Hi, we need a small camera quadcopter for the toy shops: something a teenager who has never flown can take round the living room and, on a calm day, the garden. It will get crashed daily. Plan on 100,000 a year. Parts and assembly should stay under 14 dollars, without the handset and charger. It flies from our four-channel 2.4 GHz handset, out to 50 m in the open, and it has to run on one 3.7 V lithium cell, because that's what our USB charging lead is for.

Ready to fly, it should fit inside 210 x 210 x 60 mm and weigh under 80 g. I want five minutes in the air on a charge, and the customer must be able to swap the battery without tools. Full thrust should be about twice the weight, so that a beginner can catch a bad drop. If it flies into a flat wall the blades mustn't touch the wall, and it should survive a 1 m fall onto a hard floor. The pilot has to be able to tell nose from tail, by day and at dusk.

The camera only needs to record 640 x 480 video onto a microSD card, but people should be able to aim it by hand, anywhere from straight ahead to 45 degrees down. Some shops will want the aircraft without it, so we need to decide that at the very end of the line. Worn-out motors will be our main returns, and the repair desk has to be able to change one without soldering.

# The design

**What 80 g and five minutes leave me**

I start from a budget of 65 g. With the pieces sized, my estimate is 76 g, so each of four rotors must hold 19 g in hover. A 1 m fall brings 0.076 kg x 9.81 x 1 m = 0.7 J, and it may all land on one foot or one guard.

A 380 mAh cell holds 0.38 x 3.7 = 1.41 Wh. At an allowance of 15 W, five minutes take 1.25 Wh, or 89 % of it. A 500 mAh cell would give more time but weighs about 3.3 g more in proportion, and thrust is what I am shortest of. I stay with 380 mAh, 51 x 20 x 6 mm and 10.3 g.

**Large propellers straight on small motors**

Large, slow propellers save power. Holding 19 g ideally takes 0.9 W with a 66 mm propeller and 1.3 W with a 45 mm one. I take 66 mm, with the motors on a 105 mm square.

Brushless motors would last longer, but each needs six power switches, so 24 in all. Brushed coreless motors need four. The price aim settles it: brushed, 8.5 x 20 mm, made to be replaced. A smaller geared motor would add gears, a shaft and bearings four times over, so the propeller sits directly on the 1 mm motor shaft and runs in the motor's own bearings.

The motor gives 0.77 mN m per ampere and has 3.7 V / 4.5 A = 0.82 ohm. At 23,500 rpm its back voltage is 1.9 V, which leaves 1.8 V to drive 2.2 A, its rated current, and 1.7 mN m, slightly over its rated 1.6, which the stronger motor asked for below must put right. There I expect 34 g of lift. A larger propeller of the same pitch and chord would overload it. The propellers are PP, in two hands. Four flats in the bore, 0.95 mm across, grip the shaft; they must hold 1.7 / 0.5 = 3.4 N at its surface.

**A closed X that is its own frame**

A flat frame with a loose cover would need separate motor holders, legs and a battery box. I make the body two ABS shells with 0.95 mm walls, meeting at one level seam. The lower shell carries the motors, board, battery, legs and camera; the canopy closes the arms into hollow beams. Eight screws join them from below.

Each motor is pressed between ribs in a pod. In hover its winding sheds about 1.2² x 0.82 = 1.2 W, so each arm has eight slots on top and each pod a 4.6 mm hole below, through which the rotor's wash can pass.

**Meeting the wall before the blades do**

A full ring round each propeller is 242 mm long; an arc over the outer 107 degrees would be 72 mm. Arcs on two straight struts would save about 3.8 g in all, but about 91 mm would stay open between them on each side, where a chair leg can reach a blade. The middle of each arc would also lie 8.8 mm below the blades, so that in flight corner first, tilted past about 35 degrees, a blade would touch the wall. I therefore take full rings with their rims at blade height. Four struts carry each rim: they run under the blades and bend up at the tips.

Four equal PP guards grip the motor cans, and one screw each holds them to the canopy. In straight flight into a flat wall they touch about 6 mm ahead of the blade tips, at the end of a strut. TPE feet on the legs take the landings.

**The battery goes in at the nose**

Under the canopy, the cell would cost at least eight screws at every swap, and the propellers would have to come off too. It lies in a box under the belly instead and slides in from the nose. The bay is 6.6 mm high, which leaves 0.6 mm for swelling. A foam pad at the tail pushes the cell against two ribs in a hinged PP door, and with the door open its end stands 2.5 mm out of the mouth, to be gripped. A fingernail lifts the door's catch.

**Nine amperes through one plug**

At full throttle the motors take about 4 x 2.1 = 8.4 A, and lamps and camera bring that to 8.8 A. The cell gives 25 x 0.38 = 9.5 A and the BT2.0 plug is rated 9 A, so the controller must hold the total to 9 A. That plug is also the only switch.

The flight board, 36 x 40 mm, sits in the middle with gyro, radio and four motor switches. A quarter wave at 2.4 GHz is 31 mm, hence an aerial wire of about 30 mm. A step-up converter holds 4 V for the camera and the logic while the cell sags. Motor leads, 80 mm long, run through the hollow arms to keyed plugs. The lamps have a smaller plug that doesn't fit the motor sockets.

To show which way it points, the front propellers are orange and the rear ones black. A red lamp marks the tail, and a blue one shines through a lens under each arm.

**A camera that clips on last**

Built into the belly, the camera would have to be decided on early. As a case of its own it clips under the battery box, with one three-wire plug. Four barbs hold it against two foam strips, and two pins fit only one way round. A 640 x 480 module sits in a small drum that tilts on two trunnions, and squeezed rubber rings hold the angle. The card goes in from the left side.

**Eleven moulds**

At 100,000 a year, injection moulding suits every plastic piece. The four guards are alike, and so are the feet and the lenses, so eleven moulds make them all. Walls lean mostly 1 degree for release; edges where mould halves slide shut on each other lean 3 degrees. The canopy's slots open upward, so they need no slides. The lower shell does need slides, for its battery bay, clip windows, hinge eyes and tail-lamp hole. Foam pads are die-cut, and the boards are etched and reflowed.

**Building it and changing a motor**

Lenses, lamps and motors go into the lower shell, then the board and its plugs. Canopy, feet, guards and propellers follow, and then the camera, if there is one. Card, cell and door come last.

To change a motor, the repair desk takes off the propellers, guards and canopy (12 screws), pulls the plug, and pushes the motor out with a pin through the pod's hole.

**Check against the brief**

- Size: met, about 184 x 184 x 53 mm over guards and hubs.
- Mass under 80 g: open. I estimate 76 g as drawn, which leaves at most 80 - 76 = 4 g for a stronger drive; to be weighed.
- Five minutes: to be tested. The sum works at 15 W with 89 % of the charge.
- Thrust twice the weight: missed. Allowing for voltage lost in cell and leads, I estimate 125 g on a fresh cell and 111 g at mid charge, or 1.6 and 1.5 times the weight. The guards' struts cover 4 x 63 / 3421 = 7 % of each propeller's disc, which costs some of that lift; how much is to be measured. Motors, propellers and cell, with the leads, switches and plugs between them, must be sized again together for 2 x 80 = 160 g at mid charge, enough for the heaviest aircraft the brief allows; that takes more current and may cost weight and flight time.
- Blades off a flat wall: met at any tilt, as long as the rims keep their shape. Their outer faces lie 38.5 + 0.95 - 33 = 6.45 mm outside the blade tips, and they reach 1.2 mm above and below the propeller's middle, where the tips reach at most 0.6 mm. Between its struts a rim can bend in about 4.5 mm before it meets the blades. At the end of a strut, where a wall strikes in straight flight, only about (4.8 - 1 - 0.3) x cos 41° = 2.6 mm lie between the rising strut and the blade tip. How far rim and struts bend in a crash is to be tested. Over or under the rims a finger still gets in, so the pack must carry a warning of it; the controller stops all four rotors within 0.2 s, but only once one is blocked. Whether that satisfies the toy safety rules stays open; if it doesn't, the guards need closer bars.
- 1 m fall: to be tested, and many times over, since crashes will be daily. The roots of the motor ribs and board posts are sharp corners, and I'd look there first; they must be rounded before the moulds are cut. Flat on its back the aircraft lands on the propeller hubs, which stand 2.2 - 1.2 = 1 mm above the rims; their closed bores sit on the shaft ends, so the blow goes down the shaft into the motor. Either the rims must rise above the hubs, or drops must show that the motors bear it.
- Handset and 50 m reach: to be tested.
- Single 3.7 V cell, and battery swap without tools: met. Which battery plug does your USB charging lead fit? The stronger drive needs a bigger one than the BT2.0 drawn here, and if the lead doesn't fit that, the lead must change.
- Nose from tail: marked by colour and lamps; visibility at a distance to be tested.
- Camera: met, with 640 x 480, microSD, and aim from 18 degrees up to 55 down. It goes on after the propellers, with only card, cell and door to follow.
- Motor change without soldering: met.
- Price: not costed; parts and assembly have to be priced against the 14 dollars, stronger drive included. Brushed motors, direct drive, repeated parts and a one-piece lower shell serve it.

Two more points remain. The plug runs close to its rating at full throttle, 8.8 of 9 A, so the stronger drive needs a bigger one. The cell's centre lies 6.3 mm ahead of the middle, which alone moves the balance 10.3 x 6.3 / 76 = 0.9 mm forward, so the front motors work slightly harder.

The model that follows doesn't have the stronger drive yet, and that holds up its release. With it the aircraft must be flown into a wall, corner first as well, and its lift, weight and flight time measured.

design.py (build123d, millimetres) builds the pieces and their assembly, and ends with product, the parts list, where each made piece names the folder of its shop programs. Part 1 of 2:

FILE: design.py
import math
from functools import cache

from build123d import *


# Airframe. The nose is +x. Along an arm, s runs outward from the middle and t across.
PITCH = 105
ARM = PITCH / math.sqrt(2)
SEAM_Z = 35
WALL, COVER_WALL, DOOR_WALL = 0.95, 1.2, 1  # of the shells, the camera case and the door
DRAFT = 1
SHUT_OFF = 3  # lean of the edges at which the halves of a mould slide shut on each other
CORNER_R = 0.5  # inside corners of the lower shell, half its wall
# Sections of half an arm, from the waist to the motor: s on the ridge, s and t at the seam
OUTLINE = [(0, 18.2, 18.2), (5, 23, 14.3), (14, 29.5, 11.4), (27, 37.5, 9.3), (41, 46.5, 8.3), (54, 56, 7.9), (64.5, 65, 8.6), (ARM, ARM, 9.6)]
# For each section: height of the ridge, fullness across, fullness upward, lean of the flank
CROWN = [(48.5, 0.55, 0.45, 0.08), (48.3, 0.53, 0.46, 0.08), (47.6, 0.5, 0.5, 0.07), (45.5, 0.5, 0.55, 0.06), (43.2, 0.52, 0.6, 0.05), (41.5, 0.58, 0.65, 0.04), (40.4, 0.68, 0.75, 0.03), (39.6, 0.8, 0.85, 0.02)]
KEEL = [(25, 0.6, 0.6, 0.06), (25, 0.6, 0.6, 0.06), (25.3, 0.58, 0.6, 0.06), (26.6, 0.56, 0.6, 0.06), (28.7, 0.56, 0.6, 0.06), (30.4, 0.56, 0.6, 0.06), (31, 0.55, 0.6, 0.05), (31, 0.55, 0.6, 0.05)]
# Sections of a motor pod: height, reach inboard, reach outboard, half width
POD = [(17, 5.4, 5.4, 5.4), (20, 5.55, 5.5, 5.5), (23, 5.8, 5.6, 5.7), (26.5, 6.5, 6, 6.1), (29.5, 8.1, 6.5, 6.7), (32, 10.4, 7.4, 7.4), (34.4, 13, 8.6, 8.2)]
POD_Z = 15
LEG_S, LEG_R, LEG_TAPER, LEG_TOP = ARM + 3.6, 1.6, 2.9, 29
FOOT_D, FOOT_H = 5, 8
PEG_D, PEG_Z, FOOT_BORE = 2.6, 1.4, 2.35  # the foot stretches over its peg
# Vent slots on each flank: s, t of the upper end, height of the sill
VENTS = [(41.3, 6.1, 37), (44.3, 6.2, 37.1), (47.3, 6.4, 37.2), (50.3, 6.2, 37.3)]
VENT_W = 1
BELLY_VENTS, BELLY_VENT_Y = [-10.2, -8, -5.8, 7.8], (17, 20)  # slots in each flank of the belly: x of each, and their reach in y
POD_VENT_S, POD_VENT_D = ARM - 0.9, 4.6  # lets the rotor's wash out past the motor, and a pin in to push the motor out
SEAT_D, SEAT_Z = 10.8, 40
KEY_S, KEY_W, KEY_H = ARM - 7.5, 3.6, 1.6  # lug by which a guard is screwed to the canopy
KEY_SUNK, KEY_BOSS_Z = 0.6, 36.2  # pocket that clocks the lug, and the boss under it

# Screws, bosses and ribs
SCREW_D, SCREW_L, BOARD_SCREW_L, HEAD_D, HEAD_H = 1.4, 5, 4, 2.7, 1.15
PILOT_D, CLEAR_D, WELL_D, BOSS_D, TOWER_D, TOWER_FLOOR = 1.1, 1.6, 3, 3, 4.8, 1
SHELL_SCREWS = [(32, 37, 43.4), (63.3, 34.5, 39.2)]  # s, height where the bosses meet, end of the pilot hole
RIB_S, CHANNEL_W, CHANNEL_Z, EAR_T, EAR_TOP = 37.5, 10, 32, 8.2, SEAM_Z + 1.2

# Coreless motor 8.5 x 20 with a 1 mm shaft
CAN_D, CAN_L, CAN_Z, SHAFT_D, SHAFT_OUT = 8.5, 20, 46.5, 1, 5
GRIP_D, LEDGE_R = 8.3, 3.5  # over the crush ribs of pod and guard; ledge of the can
MOTOR_LEAD = 80  # from the brush cap, up the pod and along the arm to the flight board; the slack lies under the can

# Propeller: radius, chord and thickness of each blade section
PROP_Z, HUB_D, HUB_TOP, HUB_FOOT = 50.8, 4.8, 2.2, -3.2
BORE_D, BORE_GRIP = 1.1, 0.95  # bore, and the width between its four crush flats
BLADE = [(1.2, 3, 1), (5, 4.2, 0.95), (9, 5.7, 0.9), (14, 6.8, 0.85), (19, 7, 0.85), (24, 6.4, 0.85), (28, 5.3, 0.8), (31, 3.8, 0.75), (32.4, 2.5, 0.75), (33, 1.4, 0.75)]
EDGE_T, CREST = 0.5, 0.4  # a section is flat below and arched above: its rounded edges, and the share of the chord ahead of its crest
PROP_PITCH, ROOT_ANGLE = 30, 25  # chord and pitch keep the motor under its 2.2 A

# Guard, with z = 0 under its collar
COLLAR_D, COLLAR_H, COLLAR_BORE = 11.2, 2.2, 8.7
RIM_R, RIM_W, RIM_H, RIM_Z = 38.5, 1.9, 2.4, PROP_Z - SEAT_Z  # a full ring at blade height
STRUT_W, STRUT_H, KNEE_R, KNEE_Z = 2.8, 2, 33, 6  # the struts run under the blades, and bend up at the tips

# Arm lamp, with z = 0 under the flange of its lens
LENS_S, LENS_Z, LENS_A, LENS_B, LENS_DEEP, LENS_TILT = 51, 33, 9, 2.8, 4.6, 6
LAMP_L, LAMP_W, LAMP_PLAY, LAMP_HOLES = 17, 5, 0.4, [(-4, 0), (-6, 0)]
LAMP_GAP = 0.2  # between the lamp board and the canopy's rib, so that the seam closes first

# Battery box and door
BOX_TAIL, BOX_NOSE, BOX_HALF, BOX_Z, ROOF_Z = -23, 29.3, 11.8, 18.5, 31
WAIST_X, WAIST_R = 26.2, 27
PANEL_W, PANEL_T = 13, 0.6  # raised panel round the tail lamp
BAY_TAIL, BAY_HALF, BAY_Z, BAY_H, BAY_DRAFT, BAY_LEAD = -22, 10.45, 19.85, 6.6, 0.5, 2  # 0.6 over the cell for swelling
RAIL_Y, RAIL_Z, HATCH_Z, HATCH_NOSE = 8.3, 27.9, 26.3, 24.4  # two rails guide the cell from the mouth to the tail
SLOT_Y, SLOT_W, SLOT_TAIL, SLOT_NOSE = 4.3, 4.2, -13, 8  # air slots in the floor
COMB_X, COMB_GAP = 21, 1.3  # comb that grips the supply lead
HINGE_X, HINGE_Z, KNUCKLE_R = 29.5, 16.8, 1.6
PIN_D, KNURL_D, PIN_L, LUG_Y, LUG_W, LUG_BORE, EYE_D = 1, 1.2, 22.5, 8.8, 2.6, 1.02, 1.25
KNUCKLE_W, HEEL_R, STOP_R = 3.2, 2.7, 2  # the open door's flat heels land on blocks beside the lugs
DOOR_GAP, DOOR_L, DOOR_TOP, DOOR_OPEN = 0.15, 8.5, 32.15, 120
TONGUE_W, TONGUE_OUT, TONGUE_ROOT, TONGUE_LIFT, SLIT_W = 6.6, 2.9, 7.3, 6.5, 1
BARB_X, BARB_L, BARB_H, LIP_GAP = 27.7, 1.6, 0.8, 1.8  # square catch, freed by a nail under the tongue's lip
CELL_L, CELL_W, CELL_T = 51, 20, 6  # pouch cell 602048 with its taped end, which stands out of the mouth to be gripped
FOAM_L, FOAM_W, FOAM_T, FOAM_R, FOAM_SQUEEZE = 4, 12, 4, 1, 0.3  # pad at the bay's tail: it presses the cell against the door's ribs
CELL_X, DOOR_RIB_Y = BAY_TAIL + FOAM_T * (1 - FOAM_SQUEEZE), 8.2
PLUG_X, PLUG_Y, PLUG_Z, PLUG_L, SUPPLY_W, PLUG_PITCH, PLUG_GRIP = 31.6, -4.6, 27.3, 11.5, 6.2, 2, 0.04  # BT2.0, whose plastic housing lies on the cell with 0.8 free over it
SUPPLY_D, FOLD_R = 1.4, 4.3  # supply lead, AWG 22
TAIL_LAMP_X, TAIL_LAMP_Z, TAIL_LAMP_D, TAIL_LAMP_PLAY = BAY_TAIL - 0.1, 28.3, 3, 0.2

# Flight board
BOARD_T, BOARD_Z, BOARD_L, BOARD_W = 0.8, 31, 36, 40
CORNERS = [(1, -1), (-1, -1), (-1, 1), (1, 1)]  # rotors 1 to 4: front right, rear right, rear left, front left
BOARD_SCREWS = [(i * 15.2, j * 17) for i, j in CORNERS]
# Sockets on the board: x, y, turn
MOTOR_SOCKETS = [(i * 15.2, j * 11.4, j * 90) for i, j in CORNERS]
LAMP_SOCKETS = [*((i * 9.3, j * 16.7, 90 - j * 90) for i, j in CORNERS), (-14.6, 0, 90)]  # four arms and the tail
# Their length, width and height, height with the plug, offset of the body, pitch
MOTOR_HEADER = (4.25, 3.2, 4.2, 5.7, 0.45, 1.25)  # Molex PicoBlade, two ways
LAMP_HEADER = (4, 2.9, 4.25, 6.3, 0.45, 1)  # JST SH, two ways
CELL_PADS, AERIAL_PAD = [(13.6, 0.4), (13.6, 3.8)], (0, 18.3)  # plus, minus
WIRE_HOLE, CELL_HOLE, HEADER_HOLE = 0.8, 1.3, 0.5
SOCKET_X, SOCKET_Y, SOCKET_L, SOCKET_W, SOCKET_H, SOCKET_PITCH = 1.9, -15.6, 7.9, 4.5, 6, 2  # JST PH, three ways
SOCKET_ROW = SOCKET_W / 2 - 1.7  # its pins stand 1.7 from the inner face
SOCKET_PADS = [(SOCKET_X + k * SOCKET_PITCH, SOCKET_Y + SOCKET_ROW) for k in (-1, 0, 1)]

# Camera
CASE_TAIL, CASE_NOSE, CASE_HALF, CASE_Z, SPLIT_Z = -22, 13.3, 13.4, 7, 13.3
CLIPS, CLIP_W, CLIP_ROOT, CLIP_Z, CLIP_TOP, CLIP_TIP = [-12.5, 8.5], 2.8, 14.3, 22.8, 24.3, 11.25
STRIPS, STRIP_L, STRIP_W, STRIP_T = [-18.5, 11.2], 3, 12, 1  # foam that holds the clips' barbs down on their sills
LID_Z = BOX_Z - STRIP_T * (1 - FOAM_SQUEEZE)
SPIGOTS, SPIGOT_D, SPIGOT_IN = [(-8, 9), (11.5, -9)], 2.2, 0.9  # take the side loads, and fit the battery box one way round only
TILT_X, TILT, TILT_RANGE = 18.5, 15, [-33, 40]
DRUM_R, DRUM_HALF, DRUM_BACK, SNOUT_D, SNOUT_X, TRUNNION_D = 4.9, 4.5, -2.6, 7.8, 5.2, 3
TAB, TAB_T, TAB_W = [(-0.9, -4.6), (1.9, -7.1)], 1.2, 7
CHEEK_Y, CHEEK_T, CHEEK_R, CHEEK_H, RING_CORD = 5.3, 1.4, 4.4, 4.5, 1
FORK_LEAD, FORK_LEAD_H = 0.4, 0.9  # lead-in for the friction rings
HOLDER_W, HOLDER_FRONT, BARREL_D = 6.5, 1, 5.5
CAMERA_BOARD_X, CAMERA_BOARD_Z, CAMERA_BOARD_L, CAMERA_BOARD_W = -4.3, 10.4, 32.2, 23.4
CAMERA_SCREWS, CAMERA_PEGS, DOWEL_HOLE = [(-17.5, -8.4), (8.4, 8.4)], [(-17.5, 8.4), (8.4, -8.4)], 1.5
LEAD_X, LEAD_GAP = -4.5, 0.6
LEAD_PADS = [(LEAD_X + k * SOCKET_PITCH, -9.9) for k in (-1, 0, 1)]
ZIF_X, ZIF_BACK, ZIF_MOUTH, ZIF_W, ZIF_H = -0.5, 1.2, 4.4, 15.1, 2  # Hirose FH12, 24 ways, for the sensor's tail
TAIL_W, NECK_W, TAIL_T, TAIL_WAY = 12.5, 6, 0.2, (11.5, 16.3)  # the tail in its socket and along its loop; sill and top of its way
READER_Y, READER_L, READER_W, READER_H, READER_REACH = 5.3, 11.4, 12, 1.4, 9.7  # Molex 104031
CARD_X, CARD_END, CARD_L, CARD_W, CARD_T, CARD_DROP = -6.5, READER_Y + READER_REACH, 15, 11, 0.8, 0.3  # microSD
NOTCH_W, NOTCH_Y = 14, 10  # finger notch round the card, open below

LOW = (Align.CENTER, Align.CENTER, Align.MIN)
HIGH = (Align.CENTER, Align.CENTER, Align.MAX)
ARMS = PolarLocations(0, 4, 45).local_locations


def tan(angle):
    return math.tan(math.radians(angle))


def block(x0, x1, y0, y1, z0, z1):
    return Solid.make_box(x1 - x0, y1 - y0, z1 - z0, Plane((x0, y0, z0)))


def post(x, y, d, z0, z1, draft=DRAFT):
    """A round boss or core pin, d across at z0, that widens toward z1."""
    plane = Plane((x, y, z0), z_dir=(0, 0, z1 - z0))
    if not draft:
        return Solid.make_cylinder(d / 2, abs(z1 - z0), plane)
    return Solid.make_cone(d / 2, d / 2 + abs(z1 - z0) * tan(draft), abs(z1 - z0), plane)


def pad(x0, x1, y0, y1, z0, z1, draft=DRAFT, r=0):
    """A rib, wall or pocket with the given plan at z0, that widens toward z1."""
    wide, narrow = (z1, z0) if draft > 0 else (z0, z1)
    grow = max(abs(z1 - z0) * tan(draft), 0)
    with BuildPart() as drafted:
        with BuildSketch():
            if r:
                RectangleRounded(x1 - x0 + 2 * grow, y1 - y0 + 2 * grow, r + grow)
            else:
                Rectangle(x1 - x0 + 2 * grow, y1 - y0 + 2 * grow)
        extrude(amount=abs(z1 - z0), taper=abs(draft))
    return Plane(((x0 + x1) / 2, (y0 + y1) / 2, wide), x_dir=(1, 0, 0), z_dir=(0, 0, narrow - wide)) * drafted.part.solid()


def oval(x, a, b, z0, z1, draft=DRAFT):
    """An oval wall or window with the half axes a and b at z0, that widens toward z1."""
    with BuildPart() as drafted:
        for z, grow in ((z0, 0), (z1, abs(z1 - z0) * tan(draft))):
            with BuildSketch(Plane((x, 0, z))):
                Ellipse(a + grow, b + grow)
        loft(ruled=True)
    return drafted.part.solid()


def on_arms(*shapes):
    return [place * shape for place in ARMS for shape in shapes]


def stations(table, steps=4):
    """Sections at even steps through the rows, each with its rate of change."""
    rows = [(*plan, *shape) for plan, shape in zip(OUTLINE, table)]
    a, b = rows[1], rows[-2]
    rows = [(a[0] / 2, a[2], a[1], *a[3:]), *rows, (2 * ARM - b[0], 2 * ARM - b[1], *b[2:])]
    for k, u in [(k, i / steps) for k in range(len(rows) - 3) for i in range(steps)] + [(len(rows) - 4, 1)]:
        terms = [(q, (r - p) / 2, p - 2.5 * q + 2 * r - s / 2, 1.5 * (q - r) + (s - p) / 2) for p, q, r, s in zip(*rows[k:k + 4])]
        yield [c0 + u * (c1 + u * (c2 + u * c3)) for c0, c1, c2, c3 in terms], [c1 + u * (2 * c2 + 3 * u * c3) for _, c1, c2, c3 in terms]


def flank_curves(table, wall):
    """Each section as a curve from the ridge to the seam, wall inside the skin."""
    for (at, s, t, z, wide, high, lean), rate in stations(table):
        slope, up = rate[3] / rate[0], math.copysign(1, z - SEAM_Z)
        tilt = lean * math.hypot(s - at, t) / (high * abs(z - SEAM_Z))
        ridge = Vector(at, 0, z - up * wall * math.hypot(1, slope))
        rim = Vector(s, t, SEAM_Z) + Vector(rate[2], -rate[1]).normalized() * wall * math.hypot(1, tilt)
        run, high = Vector(rim.X - at, rim.Y), high - 0.2 * wall / abs(z - SEAM_Z)
        yield Edge.make_bezier(ridge, ridge + (run + Vector(0, 0, slope * run.X)) * wide, rim - run * lean + Vector(0, 0, high * (ridge.Z - SEAM_Z)), rim)


@cache
def hull(side, wall=0):
    """The X-shaped body above (1) or below (-1) the seam: one lofted flank and a round end, mirrored and turned to four arms."""
    curves = list(flank_curves(CROWN if side > 0 else KEEL, wall))
    flank = Shell.make_loft([Wire([curve]) for curve in curves]).face()
    end = Face.revolve(curves[-1], -180, Axis((ARM, 0, 0), (0, 0, 1)))
    skin = [face.rotate(Axis.Z, 45 + 90 * k) for k in range(4) for face in (flank, flank.mirror(Plane.XZ), end)]
    rim = [edge for face in skin for edge in face.edges() if abs(edge.position_at(0.5).Z - SEAM_Z) < 1e-4]
    return Solid(Shell([*skin, Face(Wire.combine(rim)[0])])).fix()


@cache
def pod(wall=0):
    """A motor pod that flares into its arm, with the leg on its outer side."""
    (foot, r, *_), top = POD[0], len(POD) - 1
    with BuildPart() as cup:
        with BuildSketch(Plane.XY.offset(foot)):
            Circle(r - wall)
        for k, (z, *reach) in enumerate(POD[1:], 1):
            below, above = POD[k - 1], POD[min(k + 1, top)]
            inboard, outboard, half = (w - wall * math.hypot(1, (b - a) / (above[0] - below[0])) for w, a, b in zip(reach, below[1:], above[1:]))
            with BuildSketch(Plane(((inboard - outboard) / 2, 0, z + wall / 2 * (k == top)))):
                Ellipse((outboard + inboard) / 2 + 0.01, half)
        loft()
        with BuildSketch(Plane.XZ) as bottom:
            Polygon((0, POD_Z + wall), (r - wall - 0.1, POD_Z + wall), (r - wall, foot), (0, foot), align=None)
            fillet(bottom.vertices().group_by(Axis.Y)[0].sort_by(Axis.X)[-1], foot - POD_Z - wall - 0.2)
        revolve(axis=Axis.Z)
        add(post(ARM - LEG_S, 0, 2 * (LEG_R - wall), FOOT_H + wall, LEG_TOP + wall, LEG_TAPER))
    return Location((ARM, 0), 180) * cup.part


def vents():
    """Four slots on each flank of an arm."""
    cutters = [pad(s - VENT_W / 2, s + VENT_W / 2, t, 12, sill, 46, r=0.3) for s, t, sill in VENTS]
    return cutters + [cutter.mirror(Plane.XZ) for cutter in cutters]


def key_pocket():
    half = KEY_W / 2 + 0.1
    return pad(KEY_S - half, ARM, -half, half, SEAT_Z - KEY_SUNK, SEAT_Z + 1, 10, half - 0.1)


@cache
def make_canopy():
    with BuildPart() as fittings:
        for s, meet, _ in SHELL_SCREWS:
            add(post(s, 0, BOSS_D, meet, 50))
        add(pad(LENS_S, LENS_S + 4, -WALL / 2, WALL / 2, LENS_Z + WALL + BOARD_T + LAMP_GAP, 50, 0.5))  # keeps the lamp board and its lens in their seats
        add([post(KEY_S, 0, BOSS_D, KEY_BOSS_Z, 50), post(KEY_S, 0, KEY_W + 2.2, SEAT_Z - KEY_SUNK - WALL, 50)])  # boss of the guard's screw
        add(pad(SHELL_SCREWS[1][0], KEY_S, -1, 1, KEY_BOSS_Z + 0.3, 50))
        add((ARMS[0].inverse() * hull(1, WALL / 2)).fuse(block(0, ARM, -3, 3, SEAM_Z - 1, SEAM_Z)), mode=Mode.INTERSECT)
        add(post(ARM, 0, SEAT_D, SEAT_Z, SEAT_Z - 2, 0))  # seat of the guard's collar
    with BuildPart() as canopy:
        add(hull(1))
        add(hull(1, WALL), mode=Mode.SUBTRACT)
        add(on_arms(*fittings.solids()))
        holes = [post(ARM, 0, CAN_D + 0.4, SEAT_Z - 2.5, SEAT_Z + 1, 0), post(KEY_S, 0, PILOT_D, KEY_BOSS_Z, SEAT_Z, 0), key_pocket()]
        holes += [post(s, 0, PILOT_D, end, meet, 0) for s, meet, end in SHELL_SCREWS]
        add(on_arms(*holes, *vents()), mode=Mode.SUBTRACT)
    return canopy.part


def along_bay(half, z0, z1, tail, nose, draft=BAY_DRAFT, r=0):
    return Plane.YZ * pad(-half, half, z0, z1, tail, nose, draft, r)


def bay(nose=BOX_NOSE + 1):
    """The cell's room with its flared mouth, and the room over it for plug and lead: all drafted toward the nose."""
    def stretch(by, start, end, draft=BAY_DRAFT):
        return along_bay(BAY_HALF + by, BAY_Z - by, BAY_Z + BAY_H + by, start, end, draft, CORNER_R + 0.1 + by)

    throat, back = (BOX_NOSE - BAY_LEAD - BAY_TAIL) * tan(BAY_DRAFT), COMB_X - 0.5
    with BuildPart() as room:
        add(stretch(0, BAY_TAIL, BOX_NOSE - BAY_LEAD))
        fillet(room.faces().sort_by(Axis.X)[0].edges(), CORNER_R)
        add(block(BAY_TAIL, BAY_TAIL + 1, -RAIL_Y, RAIL_Y, HATCH_Z - 1, HATCH_Z))  # between the rails the tail wall runs straight up
        add([stretch(throat, BOX_NOSE - BAY_LEAD, BOX_NOSE, 12), stretch(throat + BAY_LEAD * tan(12), BOX_NOSE, nose)])
        add([along_bay(RAIL_Y, HATCH_Z, RAIL_Z + 0.5, back, nose), along_bay(BAY_HALF + (back - BAY_TAIL) * tan(BAY_DRAFT), RAIL_Z, ROOF_Z - WALL - 0.1, back, nose, r=CORNER_R)])
    return room.part


def floor_holes():
    """Air slots, and the holes for the camera's spigots."""
    slot = pad(SLOT_TAIL, SLOT_NOSE, SLOT_Y - SLOT_W / 2, SLOT_Y + SLOT_W / 2, BAY_Z + 0.5, BOX_Z - 1, r=1)
    return [*both_sides(slot), *(post(x, y, SPIGOT_D + 0.15, BAY_Z + 0.1, BOX_Z - 1) for x, y in SPIGOTS)]


def belly_vents():
    return both_sides(*[pad(x - VENT_W / 2, x + VENT_W / 2, *BELLY_VENT_Y, BOARD_Z, 25, r=0.3) for x in BELLY_VENTS])


def waist():
    """Takes the battery box back to the line of the canopy above its roof."""
    with BuildPart() as cutter:
        add(post(WAIST_X + WAIST_R, 0, 2 * WAIST_R, ROOF_Z, SEAM_Z + 1, SHUT_OFF))
        fillet(cutter.faces().sort_by(Axis.Z)[0].edges(), CORNER_R)
    return cutter.part


def hatch():
    """Opens the bay to the room of the flight board."""
    return pad(BAY_TAIL - 0.1, HATCH_NOSE, WALL - BOX_HALF - 0.05, BOX_HALF - WALL + 0.05, HATCH_Z, SEAM_Z + 1)


def clip_windows(out=BOX_HALF + 0.6):
    return [block(x - CLIP_W / 2 - 0.3, x + CLIP_W / 2 + 0.3, BAY_HALF - 0.5, out, CLIP_Z, CLIP_TOP + 0.3) for x in CLIPS]


def along_y(x, z, d, y0, y1):
    return Solid.make_cylinder(d / 2, y1 - y0, Plane((x, y0, z), x_dir=(1, 0, 0), z_dir=(0, 1, 0)))


def along_x(y, z, d, x0, x1):
    return Solid.make_cylinder(d / 2, x1 - x0, Plane((x0, y, z), x_dir=(0, 1, 0), z_dir=(1, 0, 0)))


def lens_window():
    return oval(LENS_S, LENS_A + 0.15, LENS_B + 0.15, LENS_Z, 26, -DRAFT)


def socket_window():
    x, y = SOCKET_L / 2 + 0.5, SOCKET_W / 2 + 0.3
    return pad(SOCKET_X - x, SOCKET_X + x, SOCKET_Y - y, SOCKET_Y + y, BOARD_Z, 24, 0, r=0.4)


def tail_lamp_hole(tail=BOX_TAIL - 4):
    return along_x(0, TAIL_LAMP_Z, TAIL_LAMP_D + TAIL_LAMP_PLAY, tail, BAY_TAIL + 0.5)


def both_sides(*shapes):
    return [*shapes, *(shape.mirror(Plane.XZ) for shape in shapes)]


def motor_ribs():
    """Four ribs round the can, each with a crush ridge, a ledge under it and a lead-in."""
    with BuildPart() as ribs:
        rib = pad(LEDGE_R - 0.5, 8.2, -WALL / 2, WALL / 2, SEAM_Z, POD_Z, 0.5)
        with Locations((ARM, 0)), PolarLocations(0, 4, 45):
            add(rib)
        with BuildSketch(Plane.XZ.shift_origin((ARM, 0, 0))):
            ledge = CAN_Z - CAN_L
            Polygon((0, 10), (LEDGE_R - 0.2, 10), (LEDGE_R, ledge), (GRIP_D / 2 - 0.1, ledge), (GRIP_D / 2 - 0.1, SEAM_Z - 1), (GRIP_D / 2 + 0.4, SEAM_Z), (0, SEAM_Z), align=None)
        revolve(axis=Axis((ARM, 0, 0), (0, 0, 1)), mode=Mode.SUBTRACT)
        with BuildSketch(Plane((ARM, 0, ledge))):
            Circle(CAN_D / 2 + 0.05)
            with PolarLocations(GRIP_D / 2, 4, 45):
                Polygon((0, 0), (0.3, -0.25), (0.3, 0.25), align=None, mode=Mode.SUBTRACT)
        extrude(amount=SEAM_Z - ledge, mode=Mode.SUBTRACT)
    return ribs.solids()


def hinge_lug():
    """Stands under the box's side wall, with the block that stops the open door on its inner side."""
    with BuildPart() as lug:
        with BuildSketch(Plane.XZ.offset(-LUG_Y)):
            with Locations((HINGE_X, HINGE_Z)):
                Circle(KNUCKLE_R)
            Polygon((HINGE_X - 4, BOX_Z + 0.3), (HINGE_X - 4, HINGE_Z), (BOX_NOSE, HINGE_Z), (BOX_NOSE - 0.1, BOX_Z + 0.3), align=None)
            with Locations((HINGE_X - 4, BOX_Z - 0.8)):  # guard bead ahead of the lens head
                Circle(1.1)
                with Locations((0, 0.55)):
                    Rectangle(2.2, 1.1)
            with Locations((HINGE_X, HINGE_Z)):
                Circle(LUG_BORE / 2, mode=Mode.SUBTRACT)
        extrude(amount=-LUG_W)
        add(pad(HINGE_X - 4.4, HINGE_X - STOP_R, LUG_Y - KNUCKLE_W - 0.2, LUG_Y + 0.5, HINGE_Z, BOX_Z + 0.3))
    return lug.solids()


def board_fence(edge):
    """A rib beside the board's edge, whose sloping top leads the board onto its post."""
    with BuildPart() as fence:
        add(pad(0, edge + 1, -WALL / 2, WALL / 2, BOARD_Z + 1.6, 24, 0.5))
        with BuildSketch(Plane.XZ):
            Polygon((-1, BOARD_Z - 0.3), (edge, BOARD_Z - 0.3), (edge, BOARD_Z + 0.7), (edge + 0.45, BOARD_Z + 1.6), (-1, BOARD_Z + 1.6), align=None)
        extrude(amount=WALL, both=True, mode=Mode.SUBTRACT)
    return fence.part


def board_posts():
    x, y = BOARD_SCREWS[3]
    with BuildPart() as posts:
        add(post(x, y, BOSS_D + 0.2, BOARD_Z, 24))
        add([Location((x, y), turn) * board_fence(reach + 0.15) for turn, reach in ((0, BOARD_L / 2 - x), (90, BOARD_W / 2 - y))])
        add(hull(-1, WALL / 2), mode=Mode.INTERSECT)
        mirror(about=Plane.XZ)
        mirror(about=Plane.YZ)
    return posts.solids()


@cache
def make_lower_shell():
    within = (ARMS[0].inverse() * hull(-1, WALL / 2)).fuse(pod(WALL / 2), block(0, ARM, -5, 5, SEAM_Z, CAN_Z))
    with BuildPart() as seat:
        add(motor_ribs())
        add(within, mode=Mode.INTERSECT)
    with BuildPart() as fittings:
        for s, meet, _ in SHELL_SCREWS:
            add(Location((s, 0), 90) * post(0, 0, TOWER_D, meet, 20))
        add(oval(LENS_S, LENS_A + 0.1 + WALL, LENS_B + 0.1 + WALL, LENS_Z, 20))
        add(pad(RIB_S - WALL / 2, RIB_S + WALL / 2, -12, 12, SEAM_Z, 20, 0.5))  # cross rib with the wire channel
        add(pad(RIB_S - 1, RIB_S + 1, -CHANNEL_W / 2, CHANNEL_W / 2, CHANNEL_Z, 40, 3), mode=Mode.SUBTRACT)
        add(within, mode=Mode.INTERSECT)
    with BuildPart() as ears:  # on the cross rib: they locate the canopy
        with BuildSketch(Plane.YZ.offset(RIB_S)):
            Polygon((EAR_T - 2.5, SEAM_Z), (EAR_T, SEAM_Z), (EAR_T - 0.3, EAR_TOP), (EAR_T - 2.4, EAR_TOP), align=None)
            mirror(about=Plane.YZ)
        extrude(amount=WALL / 2, both=True)
    with BuildPart() as barb:  # square toward the tail, ramped toward the door's tongue
        with BuildSketch(Plane.XZ):
            Polygon((BARB_X, ROOF_Z), (BARB_X + BARB_L, ROOF_Z), (BARB_X + 0.4, ROOF_Z + BARB_H), (BARB_X, ROOF_Z + BARB_H), align=None)
        extrude(amount=1.4, both=True)
    pilots = [post(x, y, PILOT_D, BOARD_Z + BOARD_T - BOARD_SCREW_L - 0.7, BOARD_Z, 0) for x, y in BOARD_SCREWS]
    rails = both_sides(block(BAY_TAIL - 0.5, HATCH_NOSE + 0.5, RAIL_Y, BOX_HALF - 0.05, HATCH_Z - 1, RAIL_Z))
    lanes = sorted(y for _, y in CELL_PADS)
    teeth = [(lanes[0] - 2, lanes[0] - COMB_GAP / 2), (lanes[0] + COMB_GAP / 2, lanes[1] - COMB_GAP / 2), (lanes[1] + COMB_GAP / 2, lanes[1] + 2)]
    comb = [block(COMB_X, HATCH_NOSE + 0.5, y0, y1, ROOF_Z - 1.2, ROOF_Z + 0.3) for y0, y1 in teeth]
    arm_holes = [lens_window(), post(POD_VENT_S, 0, POD_VENT_D, POD_Z - 1, POD_Z + WALL + 0.3, 0)]
    for s, meet, _ in SHELL_SCREWS:
        arm_holes += [post(s, 0, WELL_D, meet - TOWER_FLOOR, 22), post(s, 0, CLEAR_D, meet - TOWER_FLOOR, meet, 0)]
    with BuildPart() as shell:
        add(hull(-1))
        panel = pad(BOX_TAIL - PANEL_T, BAY_TAIL, -PANEL_W / 2, PANEL_W / 2, BOX_Z, SEAM_Z - 2, r=0.4)
        for bodies in ([panel], [pad(BOX_TAIL, BOX_NOSE, -BOX_HALF, BOX_HALF, BOX_Z, SEAM_Z, r=0.6)], on_arms(pod())):  # each blends into the belly
            add(bodies)
            fillet(shell.edges(Select.NEW).filter_by(GeomType.BSPLINE), CORNER_R)
        add(waist(), mode=Mode.SUBTRACT)
        add([barb.part, *both_sides(*hinge_lug()), *on_arms(post(LEG_S, 0, PEG_D, PEG_Z, FOOT_H))])
        add([hull(-1, WALL), *on_arms(pod(WALL)), hatch()], mode=Mode.SUBTRACT)
        add(on_arms(*fittings.solids()))
        fillet(shell.edges(Select.NEW).filter_by(GeomType.BSPLINE), CORNER_R)
        add([*on_arms(*seat.solids(), *ears.solids()), *board_posts(), *rails, *comb])
        add([bay(), *floor_holes(), *belly_vents(), *both_sides(*clip_windows()), socket_window(), tail_lamp_hole(), *pilots, *on_arms(*arm_holes)], mode=Mode.SUBTRACT)
    return shell.part


@cache
def make_guard():
    with BuildPart() as guard:
        with BuildSketch(Plane.XZ):
            with Locations((RIM_R, RIM_Z)):
                RectangleRounded(RIM_W, RIM_H, 0.45)
        revolve(axis=Axis.Z)
        for angle in (45, 135, 225, 315):  # on the craft, these point ahead, astern and to both sides
            for r, z, wide, high in ((COLLAR_D / 2 - 0.7, COLLAR_H / 2, STRUT_W, COLLAR_H - 0.1), (KNEE_R, KNEE_Z, STRUT_W - 1, STRUT_H), (RIM_R, RIM_Z, STRUT_W - 1.2, STRUT_H)):
                with BuildSketch(Rot(0, 0, angle) * Plane.YZ.offset(r).location * Pos(0, z)):
                    RectangleRounded(wide, high, 0.35)
            loft(ruled=True)
        Cylinder(COLLAR_D / 2, COLLAR_H, align=LOW)
        add(pad(KEY_S - ARM - KEY_W / 2, -COLLAR_BORE / 2 + 1.5, -KEY_W / 2, KEY_W / 2, -KEY_SUNK, KEY_H, 0, KEY_W / 2 - 0.1))
        add(post(KEY_S - ARM, 0, CLEAR_D, -KEY_SUNK, KEY_H, 0), mode=Mode.SUBTRACT)
        add(post(0, 0, CAN_D + 0.6, 0, -KEY_SUNK, 0), mode=Mode.SUBTRACT)
        with BuildSketch():  # four flats grip the can, and the collar springs between them
            Circle(COLLAR_BORE / 2)
            Rectangle(GRIP_D, GRIP_D, 45, mode=Mode.INTERSECT)
        extrude(amount=COLLAR_H, mode=Mode.SUBTRACT)
        Cone(GRIP_D / 2 + 0.4, GRIP_D / 2 - 0.05, 0.45, align=LOW, mode=Mode.SUBTRACT)
    return guard.part


def blade_angle(r):
    return min(ROOT_ANGLE, math.degrees(math.atan(PROP_PITCH / (2 * math.pi * r))))


@cache
def make_propeller_ccw():
    with BuildPart() as blade:
        for r, chord, thick in BLADE:
            with BuildSketch(Plane.YZ.offset(r).location * Rot(0, 0, blade_angle(r))):
                half, edge = (chord - EDGE_T) / 2, EDGE_T / 2
                apex = Vector(2 * half * (1 - 2 * CREST), 2 * (thick - EDGE_T))
                nose, tail = (end + (apex - end).normalized().rotate(Axis.Z, turn) * edge for end, turn in ((Vector(half, 0), -90), (Vector(-half, 0), 90)))
                with BuildLine():
                    Line((-half, -edge), (half, -edge))
                    ThreePointArc((half, -edge), (half + edge, 0), nose)
                    Bezier(nose, apex + Vector(0, edge), tail)
                    ThreePointArc(tail, (-half - edge, 0), (-half, -edge))
                make_face()
        loft()
    with BuildPart() as propeller:
        with BuildSketch(Plane.XZ) as hub:
            Polygon((0, HUB_FOOT), (1.25, HUB_FOOT), (1.35, -2.1), (HUB_D / 2, -1.45), (HUB_D / 2, HUB_TOP - 0.7), (HUB_D / 2 - 0.1, HUB_TOP), (0, HUB_TOP), align=None)
            fillet(hub.vertices().group_by(Axis.Y)[-1].sort_by(Axis.X)[-1], 0.5)
        revolve(axis=Axis.Z)
        with PolarLocations(0, 2):
            add(blade.part)
        with BuildSketch(Plane.XY.offset(HUB_FOOT)):
            Circle(BORE_D / 2)
            Rectangle(BORE_GRIP, BORE_GRIP, mode=Mode.INTERSECT)
        extrude(amount=CAN_Z + SHAFT_OUT - PROP_Z - HUB_FOOT, mode=Mode.SUBTRACT)
        with Locations((0, 0, HUB_FOOT)):
            Cone(BORE_GRIP / 2 + 0.2, BORE_GRIP / 2 - 0.05, 0.35, align=LOW, mode=Mode.SUBTRACT)
    return propeller.part


@cache
def make_propeller_cw():
    with BuildPart() as propeller:
        add(make_propeller_ccw())
        mirror(about=Plane.XZ, mode=Mode.REPLACE)
    return propeller.part


def make_foot():
    with BuildPart() as foot:
        add(post(0, 0, FOOT_D, FOOT_H, 0, -1.5))
        fillet(foot.edges().group_by(Axis.Z)[0], 1.5)
        fillet(foot.edges().group_by(Axis.Z)[-1], 0.5)
        add(post(0, 0, FOOT_BORE, PEG_Z, FOOT_H), mode=Mode.SUBTRACT)
    return foot.part


def lens_dome(wall):
    with BuildPart() as dome:
        with BuildSketch(Plane.XZ):
            Ellipse(14 - wall, LENS_DEEP - wall)
            split(bisect_by=Plane.XZ, keep=Keep.BOTTOM)
        revolve(axis=Axis.X)
    return dome.part.rotate(Axis.Y, -LENS_TILT)


def make_arm_lens():
    with BuildPart() as lens:
        add(oval(0, LENS_A, LENS_B, 0, -6, -DRAFT))
        add(lens_dome(0), mode=Mode.INTERSECT)
        Box(LAMP_L + LAMP_PLAY + 2 * WALL, LAMP_W + LAMP_PLAY + 2 * WALL, WALL + BOARD_T, align=LOW)  # flange with a nest for the lamp board
        fillet(lens.edges().filter_by(Axis.Z).filter_by(lambda e: e.center().Z > 0), 1)
        with Locations((0, 0, WALL)):
            Box(LAMP_L + LAMP_PLAY, LAMP_W + LAMP_PLAY, BOARD_T, align=LOW, mode=Mode.SUBTRACT)
        add(oval(0, LENS_A - WALL, LENS_B - WALL, WALL, -6, -DRAFT) & lens_dome(WALL), mode=Mode.SUBTRACT)
    return lens.part


def door_cup(wall):
    """The door's outside or its room, with the origin on the hinge."""
    half = BOX_HALF + 0.2 - wall
    with BuildPart() as cup:
        add(Plane.YZ * pad(-half, half, BOX_Z + wall - HINGE_Z, DOOR_TOP - wall - HINGE_Z, DOOR_GAP, DOOR_L - wall, -DRAFT, 1.5 - wall / 2))
        fillet(cup.faces().sort_by(Axis.X)[-1].edges(), 1.1 - wall / 2)
    return cup.part


def tongue_slits():
    """They widen from the tongue's root toward the door's rim."""
    top = DOOR_TOP - HINGE_Z
    return both_sides(Plane.YZ * pad(TONGUE_W / 2, TONGUE_W / 2 + SLIT_W, top - 1.5, top, TONGUE_ROOT, DOOR_GAP, SHUT_OFF))


def tongue_taper():
    """The tongue narrows from its root to its tip, in line with the slits."""
    return along_bay(TONGUE_W / 2, 0, DOOR_TOP, TONGUE_ROOT, -TONGUE_OUT, -SHUT_OFF)


def tongue_eye(bottom=DOOR_TOP - DOOR_WALL):
    return block(BARB_X - HINGE_X, BARB_X + BARB_L + 0.2 - HINGE_X, -1.7, 1.7, bottom - HINGE_Z, DOOR_TOP - HINGE_Z)


def door_heel(r=HEEL_R):
    """A point on the flat of a knuckle that lands on its block when the door is open."""
    return Vector(-r, 0).rotate(Axis.Z, DOOR_OPEN)


@cache
def make_battery_door():
    floor, top = BOX_Z - HINGE_Z, DOOR_TOP - HINGE_Z
    heel, throat = door_heel(), door_heel(KNUCKLE_R / math.sin(math.radians(DOOR_OPEN)))
    catch, cell_end = BARB_X - HINGE_X, CELL_X + CELL_L + 0.05 - HINGE_X
    with BuildPart() as knuckle:
        with BuildSketch(Plane.XZ.offset(0.2 - LUG_Y)):
            Circle(KNUCKLE_R)
            Polygon((0, 0), (0, -KNUCKLE_R), (throat.X, throat.Y), (heel.X, heel.Y), (heel.X + 0.9, heel.Y + 0.5), (3.8, floor + 0.3), (DOOR_GAP + 0.05, floor + 0.3), (DOOR_GAP + 0.05, 0), align=None)
            Circle(EYE_D / 2, mode=Mode.SUBTRACT)
        extrude(amount=KNUCKLE_W)
    with BuildPart() as tip:  # of the tongue, with the lip that lifts it
        with BuildSketch(Plane.XZ):
            lip = [(DOOR_GAP, top + LIP_GAP), (DOOR_GAP, top + LIP_GAP + DOOR_WALL), (-TONGUE_OUT, top + LIP_GAP + DOOR_WALL)]
            lead = [(-TONGUE_OUT, top - DOOR_WALL + 0.3), (0.3 - TONGUE_OUT, top - DOOR_WALL)]  # rides up the barb, and clears the roof's rounded corner
            Polygon(*lead, (DOOR_GAP, top - DOOR_WALL), (DOOR_GAP, top), (catch, top), (catch, top + LIP_GAP), *lip, align=None)
        extrude(amount=TONGUE_W / 2, both=True)
        add(tongue_taper(), mode=Mode.INTERSECT)
    with BuildPart() as door:
        add(door_cup(0))
        add(door_cup(DOOR_WALL), mode=Mode.SUBTRACT)
        add(tongue_slits(), mode=Mode.SUBTRACT)
        add(tip.part)
        add(tongue_eye(), mode=Mode.SUBTRACT)
        rib = Plane.YZ * pad(DOOR_RIB_Y - 0.5, DOOR_RIB_Y + 0.5, floor + 0.5, floor + CELL_T + 0.2, cell_end, DOOR_L - 0.7, BAY_DRAFT)  # forward stop of the cell
        add(both_sides(knuckle.part, rib))
    return door.part


def case_body(z, wall):
    """Half of the camera case, from the split to the height z."""
    return pad(CASE_TAIL + wall, CASE_NOSE - wall, wall - CASE_HALF, CASE_HALF - wall, SPLIT_Z, z + math.copysign(wall, SPLIT_Z - z), -DRAFT, 1.4 - wall * 0.75)


def fork_lead(z):
    """Bevels the inner edges of two cheeks at the split, so that they squeeze the friction rings as they close."""
    deep = SPLIT_Z + math.copysign(FORK_LEAD_H, z - SPLIT_Z)
    with BuildPart() as lead:
        with BuildSketch(Plane.YZ.offset(TILT_X - 3.2)):
            Polygon((-CHEEK_Y - FORK_LEAD, SPLIT_Z), (CHEEK_Y + FORK_LEAD, SPLIT_Z), (CHEEK_Y, deep), (-CHEEK_Y, deep), align=None)
        extrude(amount=CHEEK_R + 4, dir=(1, 0, 0))
    return lead.part


def cheeks(z):
    """The two half bearings of the lens head, from the split toward the height z."""
    with BuildPart() as cheek:
        with BuildSketch(Plane.XZ.offset(-CHEEK_Y)) as side:
            up = math.copysign(1, z - SPLIT_Z)
            Polygon(*[(CASE_NOSE - 0.5, SPLIT_Z), (TILT_X + CHEEK_R, SPLIT_Z), (TILT_X + CHEEK_R - 0.4, SPLIT_Z + up * CHEEK_H), (CASE_NOSE - 0.5, SPLIT_Z + up * CHEEK_H)][::int(up)], align=None)
            fillet(side.vertices().group_by(Axis.X)[1], 2.4)
        extrude(amount=CHEEK_T, dir=(0, 1, 0))
        add(pad(0, 30, CHEEK_Y, CHEEK_Y + CHEEK_T, SPLIT_Z, z, -DRAFT / 2), mode=Mode.INTERSECT)
        add([along_y(TILT_X, SPLIT_Z, TRUNNION_D + 0.25, 0, 10), fork_lead(z)], mode=Mode.SUBTRACT)
    return both_sides(cheek.part)


def case_notches():
    """Ways through the split for the sensor's flexible tail, and for the lead, which the two halves pinch."""
    way = [pad(CASE_NOSE - 2, CASE_NOSE + 1, -NECK_W / 2 - 1, NECK_W / 2 + 1, z, SPLIT_Z, SHUT_OFF) for z in TAIL_WAY]
    return [*way, block(LEAD_X - 2.6, LEAD_X + 2.6, -CASE_HALF - 1, 2 - CASE_HALF, SPLIT_Z, SPLIT_Z + LEAD_GAP)]


def card_notch():
    """Bares the card's end and its nail ridge, from the side and from below."""
    return pad(CARD_X - NOTCH_W / 2, CARD_X + NOTCH_W / 2, NOTCH_Y, CASE_HALF + 3, CAMERA_BOARD_Z + BOARD_T, CASE_Z - 1, SHUT_OFF, 2)


@cache
def make_camera_tub():
    with BuildPart() as tub:
        add(case_body(CASE_Z, 0))
        fillet(tub.faces().sort_by(Axis.Z)[0].edges(), 0.5)
        add(case_body(CASE_Z, COVER_WALL), mode=Mode.SUBTRACT)
        add(cheeks(CASE_Z))
        add([post(x, y, TOWER_D, CAMERA_BOARD_Z, CASE_Z + 0.5) for x, y in CAMERA_SCREWS])
        add([post(x, y, 2.4, CAMERA_BOARD_Z, CASE_Z + 0.5) for x, y in CAMERA_PEGS])
        add([post(x, y, DOWEL_HOLE - 0.2, CAMERA_BOARD_Z, CAMERA_BOARD_Z + 2.4, 0) for x, y in CAMERA_PEGS])  # locate the board and the lid
        for x, y in CAMERA_SCREWS:
            add([post(x, y, WELL_D, CAMERA_BOARD_Z - TOWER_FLOOR, CASE_Z), post(x, y, CLEAR_D, CASE_Z, CAMERA_BOARD_Z, 0)], mode=Mode.SUBTRACT)
        add([*case_notches(), card_notch()], mode=Mode.SUBTRACT)
    return tub.part


def clip_notches():
    return both_sides(*[pad(x - CLIP_W / 2 - 1.45, x + CLIP_W / 2 + 1.45, CLIP_TIP + 0.3, CASE_HALF + 1, CLIP_ROOT, BOX_Z + 1, SHUT_OFF) for x in CLIPS])


def under_barbs(foot):
    """The room under each barb, down to the height foot: it opens a window in the lid's top."""
    return both_sides(*[pad(x - CLIP_W / 2, x + CLIP_W / 2, CLIP_TIP, CASE_HALF - COVER_WALL, CLIP_Z, foot, SHUT_OFF) for x in CLIPS])


def lid_window():
    """Lets the processor's heat out toward the slots of the battery box."""
    return pad(CASE_TAIL + 7, CASE_NOSE - 4, -5.5, 5.5, LID_Z - 1.5, LID_Z + 1, r=2)


def clip(x):
    """A springy, tapering arm of the lid's wall, with a barb for the window of the battery box."""
    def on_wall(z, out=0):
        return CASE_HALF - COVER_WALL - (z - SPLIT_Z) * tan(DRAFT) + out, z

    half = CLIP_W / 2 - (CLIP_TOP - CLIP_Z) * tan(SHUT_OFF)
    with BuildPart() as arm:
        with BuildSketch(Plane.YZ.offset(x)):
            Polygon(on_wall(CLIP_ROOT), on_wall(CLIP_ROOT, COVER_WALL), on_wall(CLIP_TOP, WALL), on_wall(CLIP_TOP), (CLIP_TIP, CLIP_Z + 0.3), (CLIP_TIP, CLIP_Z), on_wall(CLIP_Z), align=None)
        extrude(amount=CLIP_W, both=True)
        add(pad(x - half, x + half, 0, CASE_HALF + 1, CLIP_TOP, SPLIT_Z, SHUT_OFF), mode=Mode.INTERSECT)
    return arm.part


@cache
def make_camera_lid():
    with BuildPart() as lid:
        add(case_body(LID_Z, 0))
        add(case_body(LID_Z, COVER_WALL), mode=Mode.SUBTRACT)
        add(cheeks(LID_Z))
        add([post(x, y, SPIGOT_D, LID_Z, BOX_Z + SPIGOT_IN, -DRAFT) for x, y in SPIGOTS])
        chamfer(lid.edges().group_by(Axis.Z)[-1], 0.3)
        add([*clip_notches(), *under_barbs(LID_Z - COVER_WALL)], mode=Mode.SUBTRACT)
        add(both_sides(*[clip(x) for x in CLIPS]))
        for spots, hole in ((CAMERA_SCREWS, PILOT_D), (CAMERA_PEGS, DOWEL_HOLE)):
            add([post(x, y, BOSS_D + hole - PILOT_D, CAMERA_BOARD_Z + BOARD_T, LID_Z - 0.5) for x, y in spots])
            add([post(x, y, hole, CAMERA_BOARD_Z + BOARD_T, LID_Z - 1.8, 0) for x, y in spots], mode=Mode.SUBTRACT)
        add([*case_notches(), lid_window()], mode=Mode.SUBTRACT)
    return lid.part


@cache
def make_lens_head():
    """A drum on two trunnions, looking along +x, with a finger tab below."""
    with BuildPart() as head:
        with BuildSketch(Plane.XZ):
            Circle(DRUM_R)
        extrude(amount=DRUM_HALF + 1, both=True)
        with BuildSketch(Plane.XY):  # flat back and drafted sides
            side = [(DRUM_BACK, DRUM_HALF + DRUM_BACK * tan(DRAFT)), (0, DRUM_HALF), (SNOUT_X, DRUM_HALF - SNOUT_X * tan(DRAFT))]
            Polygon(*[(x, -y) for x, y in side], *side[::-1], align=None)
        extrude(amount=2 * DRUM_R, both=True, mode=Mode.INTERSECT)
        with BuildSketch(Plane.YZ.offset(SNOUT_X)):
            Circle(SNOUT_D / 2)
        extrude(amount=1.5 - SNOUT_X, taper=-DRAFT)
        add(along_y(0, 0, TRUNNION_D, -CHEEK_Y - CHEEK_T, CHEEK_Y + CHEEK_T))
        with BuildSketch(Plane.XZ):
            SlotArc(Edge.make_line(*TAB), TAB_T)
        extrude(amount=TAB_W / 2, both=True)
        with BuildSketch(Plane.YZ.offset(HOLDER_FRONT)):  # nest of the camera module
            Rectangle(HOLDER_W + 0.2, HOLDER_W + 0.2)
        extrude(amount=DRUM_BACK - HOLDER_FRONT, taper=-0.5, mode=Mode.SUBTRACT)
        with BuildSketch(Plane.YZ.offset(HOLDER_FRONT)):
            Circle(BARREL_D / 2 + 0.1)
        extrude(amount=SNOUT_X - HOLDER_FRONT, taper=-0.5, mode=Mode.SUBTRACT)
    return head.part


def foam_pad(length, width, thickness):
    with BuildPart() as foam:
        with BuildSketch():
            RectangleRounded(length, width, FOAM_R)
        extrude(amount=thickness)
    return foam.part


def make_cell_pad():
    return foam_pad(FOAM_L, FOAM_W, FOAM_T)


def make_camera_pad():
    return foam_pad(STRIP_L, STRIP_W, STRIP_T)


def bare_board(length, width, r, holes):
    with BuildPart() as board:
        with BuildSketch():
            RectangleRounded(length, width, r)
            for d, spots in holes:
                with Locations(*spots):
                    Circle(d / 2, mode=Mode.SUBTRACT)
        extrude(amount=BOARD_T)
    return board.part


def on_camera_board(spots):
    return [(x - CAMERA_BOARD_X, y) for x, y in spots]


def header_ways(socket, header, offset=0):
    """Where the two ways of a socket lie on the board: plus, minus."""
    x, y, turn = socket
    return [tuple(Vector(x, y) + Vector(side * header[-1] / 2, offset).rotate(Axis.Z, turn))[:2] for side in (-1, 1)]


def make_flight_board():
    pins = [spot for socket in MOTOR_SOCKETS for spot in header_ways(socket, MOTOR_HEADER)]
    return bare_board(BOARD_L, BOARD_W, 2, [(CLEAR_D, BOARD_SCREWS), (WIRE_HOLE, [*SOCKET_PADS, AERIAL_PAD]), (HEADER_HOLE, pins), (CELL_HOLE, CELL_PADS)])


def make_camera_board():
    return bare_board(CAMERA_BOARD_L, CAMERA_BOARD_W, 1, [(CLEAR_D, on_camera_board(CAMERA_SCREWS)), (DOWEL_HOLE, on_camera_board(CAMERA_PEGS)), (WIRE_HOLE, on_camera_board(LEAD_PADS))])


def make_lamp_board():
    return bare_board(LAMP_L, LAMP_W, 0.5, [(WIRE_HOLE, LAMP_HOLES)])


def make_motor_can():
    with BuildPart() as can:
        Cylinder(CAN_D / 2, CAN_L, align=HIGH)
        fillet(can.edges().group_by(Axis.Z)[-1], 0.4)
        Cylinder(1.5, 0.5, align=LOW)  # nose of the front bearing
        with Locations((0, 0, -CAN_L)):
            Cylinder(CAN_D / 2 - 0.5, 0.8, mode=Mode.SUBTRACT)  # brush cap, inside the rim
        with PolarLocations(CAN_D * 0.3, 3, 90):
            Hole(0.35, 0.6)
        with Locations((0, 0, 0.5)):
            Hole(SHAFT_D / 2 + 0.03, CAN_L - 1.5)
    return can.part


def make_motor_shaft():
    with BuildPart() as shaft:
        with Locations((0, 0, SHAFT_OUT)):
            Cylinder(SHAFT_D / 2, SHAFT_OUT + CAN_L - 3, align=HIGH)
        chamfer(shaft.edges().group_by(Axis.Z)[-1], 0.1)
    return shaft.part


def make_screw(length=SCREW_L):
    with BuildPart() as screw:
        Cylinder(HEAD_D / 2, HEAD_H, align=LOW)
        fillet(screw.edges().group_by(Axis.Z)[-1], 0.45)
        Cylinder(SCREW_D / 2, length - 1.1, align=HIGH)
        with Locations((0, 0, -length)):
            Cone(0.15, SCREW_D / 2, 1.1, align=LOW)
        with Locations((0, 0, HEAD_H)), PolarLocations(0, 2, 0, 180):
            Box(1.5, 0.35, 0.6, align=HIGH, mode=Mode.SUBTRACT)
    return screw.part

def make_hinge_pin():
    with BuildPart() as pin:
        Cylinder(PIN_D / 2, PIN_L, align=LOW)
        chamfer(pin.edges().filter_by(GeomType.CIRCLE), 0.12)
        with BuildSketch(Plane.XY.offset(0.2)):  # straight knurl at the end that goes in last
            Polygon(*[Vector(KNURL_D / 2 if k % 2 else PIN_D / 2 - 0.05, 0).rotate(Axis.Z, 18 * k) for k in range(20)], align=None)
        extrude(amount=LUG_W - 0.2)
    return pin.part


def make_friction_ring():
    with BuildPart() as ring:
        Torus((TRUNNION_D + RING_CORD) / 2, RING_CORD / 2)
    return ring.part


def make_cell():
    with BuildPart() as cell:
        add(block(0, CELL_L - 3, -CELL_W / 2, CELL_W / 2, 0, CELL_T))
        fillet(cell.edges().filter_by(Axis.X), 1.8)
        fillet(cell.faces().sort_by(Axis.X)[0].edges(), 1.6)
        add(block(CELL_L - 3, CELL_L, 1 - CELL_W / 2, CELL_W / 2 - 1, 1, CELL_T - 1))  # tabs and protection board under tape
    return cell.part


def make_cell_plug(grip=PLUG_GRIP):
    """Points along +x from its back."""
    half = 2.4 + grip / 2
    with BuildPart() as plug:
        add([block(0, 3.5, -3, 3, -1.6, 1.6), block(3.5, 7.5, -half, half, -1.1, 1.1), block(3.5, 7.5, -0.5, 0.5, 1.1, 1.35)])
    return plug.part


def make_supply_socket():
    with BuildPart() as socket:
        add(block(3.5, PLUG_L, -SUPPLY_W / 2, SUPPLY_W / 2, -1.8, 1.8))
        add(make_cell_plug(0), mode=Mode.SUBTRACT)
    return socket.part


def make_camera_plug():
    """Hangs from z = 0, the floor of its socket."""
    with BuildPart() as plug:
        Box(SOCKET_L - 1.2, SOCKET_W - 1.2 + PLUG_GRIP, SOCKET_H - 1.5, align=HIGH)
        with Locations((0, 0, 1.5 - SOCKET_H)):
            Box(SOCKET_L - 0.6, SOCKET_W - 0.6, 1.6, align=HIGH)
        with Locations((0, 0, -SOCKET_H - 0.1)):
            Box(SOCKET_L - 0.1, SOCKET_W, 0.9, align=HIGH)
    return plug.part


def make_camera_socket():
    with BuildPart() as socket:
        Box(SOCKET_L, SOCKET_W, SOCKET_H, align=HIGH)
        with Locations((0, 0, -1.5)):
            Box(SOCKET_L - 1.2, SOCKET_W - 1.2, SOCKET_H, align=HIGH, mode=Mode.SUBTRACT)
        with Locations((0, SOCKET_ROW)), GridLocations(SOCKET_PITCH, 0, 3, 1):
            Box(0.5, 0.5, 2, align=LOW)
    return socket.part


def make_plug(header, grip=PLUG_GRIP):
    """Stands in its socket, over the board at z = 0."""
    length, width, height, mated, offset, _ = header
    with BuildPart() as plug:
        with Locations((0, offset, 1)):
            Box(length - 1, width - 1 + grip, height - 1, align=LOW)
            with Locations((0, width / 2 - 0.5)):
                Box(0.8, 1, height - 1, align=LOW)
        with Locations((0, offset, height)):
            Box(length, width, mated - height, align=LOW)
    return plug.part


def make_socket(header):
    length, width, height, _, offset, _ = header
    with BuildPart() as socket:
        with Locations((0, offset)):
            Box(length, width, height, align=LOW)
        add(make_plug(header, 0), mode=Mode.SUBTRACT)
    return socket.part


def make_sensor_socket():
    """Its mouth looks along +x."""
    with BuildPart() as socket:
        add(block(-ZIF_BACK, ZIF_MOUTH, -ZIF_W / 2, ZIF_W / 2, 0, ZIF_H))
        add(block(1, ZIF_MOUTH, -TAIL_W / 2 - 0.05, TAIL_W / 2 + 0.05, ZIF_H / 2 - 0.15, ZIF_H / 2 + 0.15), mode=Mode.SUBTRACT)
    return socket.part


def make_tail_lamp():
    """Shines along -x from its flange at x = 0; the legs are cropped, and carry a lead with a plug."""
    with BuildPart() as lamp:
        add(along_x(0, 0, TAIL_LAMP_D, -4.2, 0))
        fillet(lamp.faces().sort_by(Axis.X)[0].edges(), 1.4)
        add(along_x(0, 0, 3.8, 0, 1))
        add(both_sides(along_x(1.27, 0, 0.8, 1, 2)))
    return lamp.part


def make_camera_module():
    with BuildPart() as module:
        add(block(DRUM_BACK + 0.2, HOLDER_FRONT, -HOLDER_W / 2, HOLDER_W / 2, -HOLDER_W / 2, HOLDER_W / 2))
        add(along_x(0, 0, BARREL_D, HOLDER_FRONT, SNOUT_X - 0.2))
        with Locations(Plane.YZ.offset(SNOUT_X - 0.2)):
            Cone(0.8, 2, 0.7, align=HIGH, mode=Mode.SUBTRACT)
    return module.part


def make_card():
    """Its leading edge lies at y = 0 and its contact face at z = 0."""
    with BuildPart() as card:
        with BuildSketch() as plan:
            Polygon((1.3 - CARD_W / 2, 0), (CARD_W / 2, 0), (CARD_W / 2, CARD_L), (-CARD_W / 2, CARD_L), (-CARD_W / 2, 6.4), (1.3 - CARD_W / 2, 5.1), align=None)
            fillet(plan.vertices().group_by(Axis.Y)[-1], 0.8)
        extrude(amount=-CARD_T)
        add(block(0.8 - CARD_W / 2, CARD_W / 2 - 0.8, CARD_L - 1.5, CARD_L, -CARD_T - 0.2, -CARD_T))  # nail ridge
    return card.part


def make_card_reader():
    with BuildPart() as reader:
        Box(READER_W, READER_L, READER_H, align=HIGH)
        add(block(-CARD_W / 2 - 0.05, CARD_W / 2 + 0.05, CARD_END - CARD_L - READER_Y, READER_L, -CARD_DROP - CARD_T - 0.05, -CARD_DROP + 0.05), mode=Mode.SUBTRACT)
    return reader.part


def at_arm(corner, s, t=0, z=0):
    """A point on an arm; t is positive toward the craft's side."""
    return [corner[0] * (s - t) / math.sqrt(2), corner[1] * (s + t) / math.sqrt(2), z]


def arm_place(corner, s, z):
    return Pos(*at_arm(corner, s, 0, z)) * Rot(0, 0, math.degrees(math.atan2(corner[1], corner[0])))


def wire(d, colour, points, first, last, body="frame"):
    """A lead through the points, leaving and arriving along first and last."""
    spots = [Vector(*p) for p in points]
    ways = [first, *((b - a) / (b - a).length ** 2 + (c - b) / (c - b).length ** 2 for a, b, c in zip(spots, spots[1:], spots[2:])), last]
    return {"d": d, "finish": colour + " plastic", "through": [[body, [round(v, 2) for v in p], [round(v, 3) for v in Vector(way).normalized()]] for p, way in zip(spots, ways)]}


UP, DOWN, AHEAD, ASTERN = (0, 0, 1), (0, 0, -1), (1, 0, 0), (-1, 0, 0)
BOARD_TOP = BOARD_Z + BOARD_T


def into_plug(before, spot, header, r):
    """The last bow of a lead, of radius r, down into its plug on the flight board."""
    way, top = Vector(*before[:2]) - Vector(*spot), Vector(*spot, BOARD_TOP + header[3])
    return [tuple(top + way.normalized() * r * (1 - math.cos(a)) + Vector(0, 0, r * math.sin(a))) for a in (2 * math.pi / 3, math.pi / 3, 0)]


def motor_wire(k, pole, colour):
    side, lane, foot = pole - 0.5, -4.2 + 0.9 * (1 - pole), CAN_Z - CAN_L
    run = [(ARM + 0.6, -3 * side, foot + 0.8), (ARM + 0.6, -3 * side, foot - 0.6), (ARM - 2.1, -2.2 * side, foot - 3.3), (ARM - 4.75, -side, foot - 0.6), (ARM - 4.85, -side, 29), (ARM - 5.1, -side - 0.1, 32),
           (ARM - 6.3, lane + 1.6, 35.3), (64.5, lane, 36.4), (56, lane, 36), (44, lane, 35.6), (RIB_S, lane, 35.4), (31, lane, 36.2)]
    points = [at_arm(CORNERS[k], *p) for p in run]
    return wire(0.8, colour, points + into_plug(points[-1], header_ways(MOTOR_SOCKETS[k], MOTOR_HEADER, MOTOR_HEADER[4])[pole], MOTOR_HEADER, 2.6), DOWN, DOWN)


def lamp_wire(k, pole, colour):
    s, lane, top = LENS_S + LAMP_HOLES[pole][0], 3.2 + 0.7 * pole, LENS_Z + WALL + BOARD_T
    run = [(s, 0, top - BOARD_T), (s, 0, top + 0.8), (s - 2.2, 1 + pole * 0.4, top + 3.2 - 0.4 * pole), (RIB_S, lane, 36.6), (31, lane, 37)]
    points = [at_arm(CORNERS[k], *p) for p in run]
    return wire(0.5, colour, points + into_plug(points[-1], header_ways(LAMP_SOCKETS[k], LAMP_HEADER, LAMP_HEADER[4])[pole], LAMP_HEADER, 2), UP, DOWN)


def tail_lamp_wire(pole, colour):
    """From the lamp's legs up behind the flight board."""
    y, x = 2.54 * (pole - 0.5), -BOARD_L / 2 - 0.4
    points = [(TAIL_LAMP_X + 2, y, TAIL_LAMP_Z), (x, y, TAIL_LAMP_Z + 1.7), (x - 0.2, y, BOARD_TOP + 1), (x - 0.6, y / 2, BOARD_TOP + 6)]
    return wire(0.5, colour, points + into_plug(points[-1], header_ways(LAMP_SOCKETS[4], LAMP_HEADER, LAMP_HEADER[4])[pole], LAMP_HEADER, 2), AHEAD, DOWN)
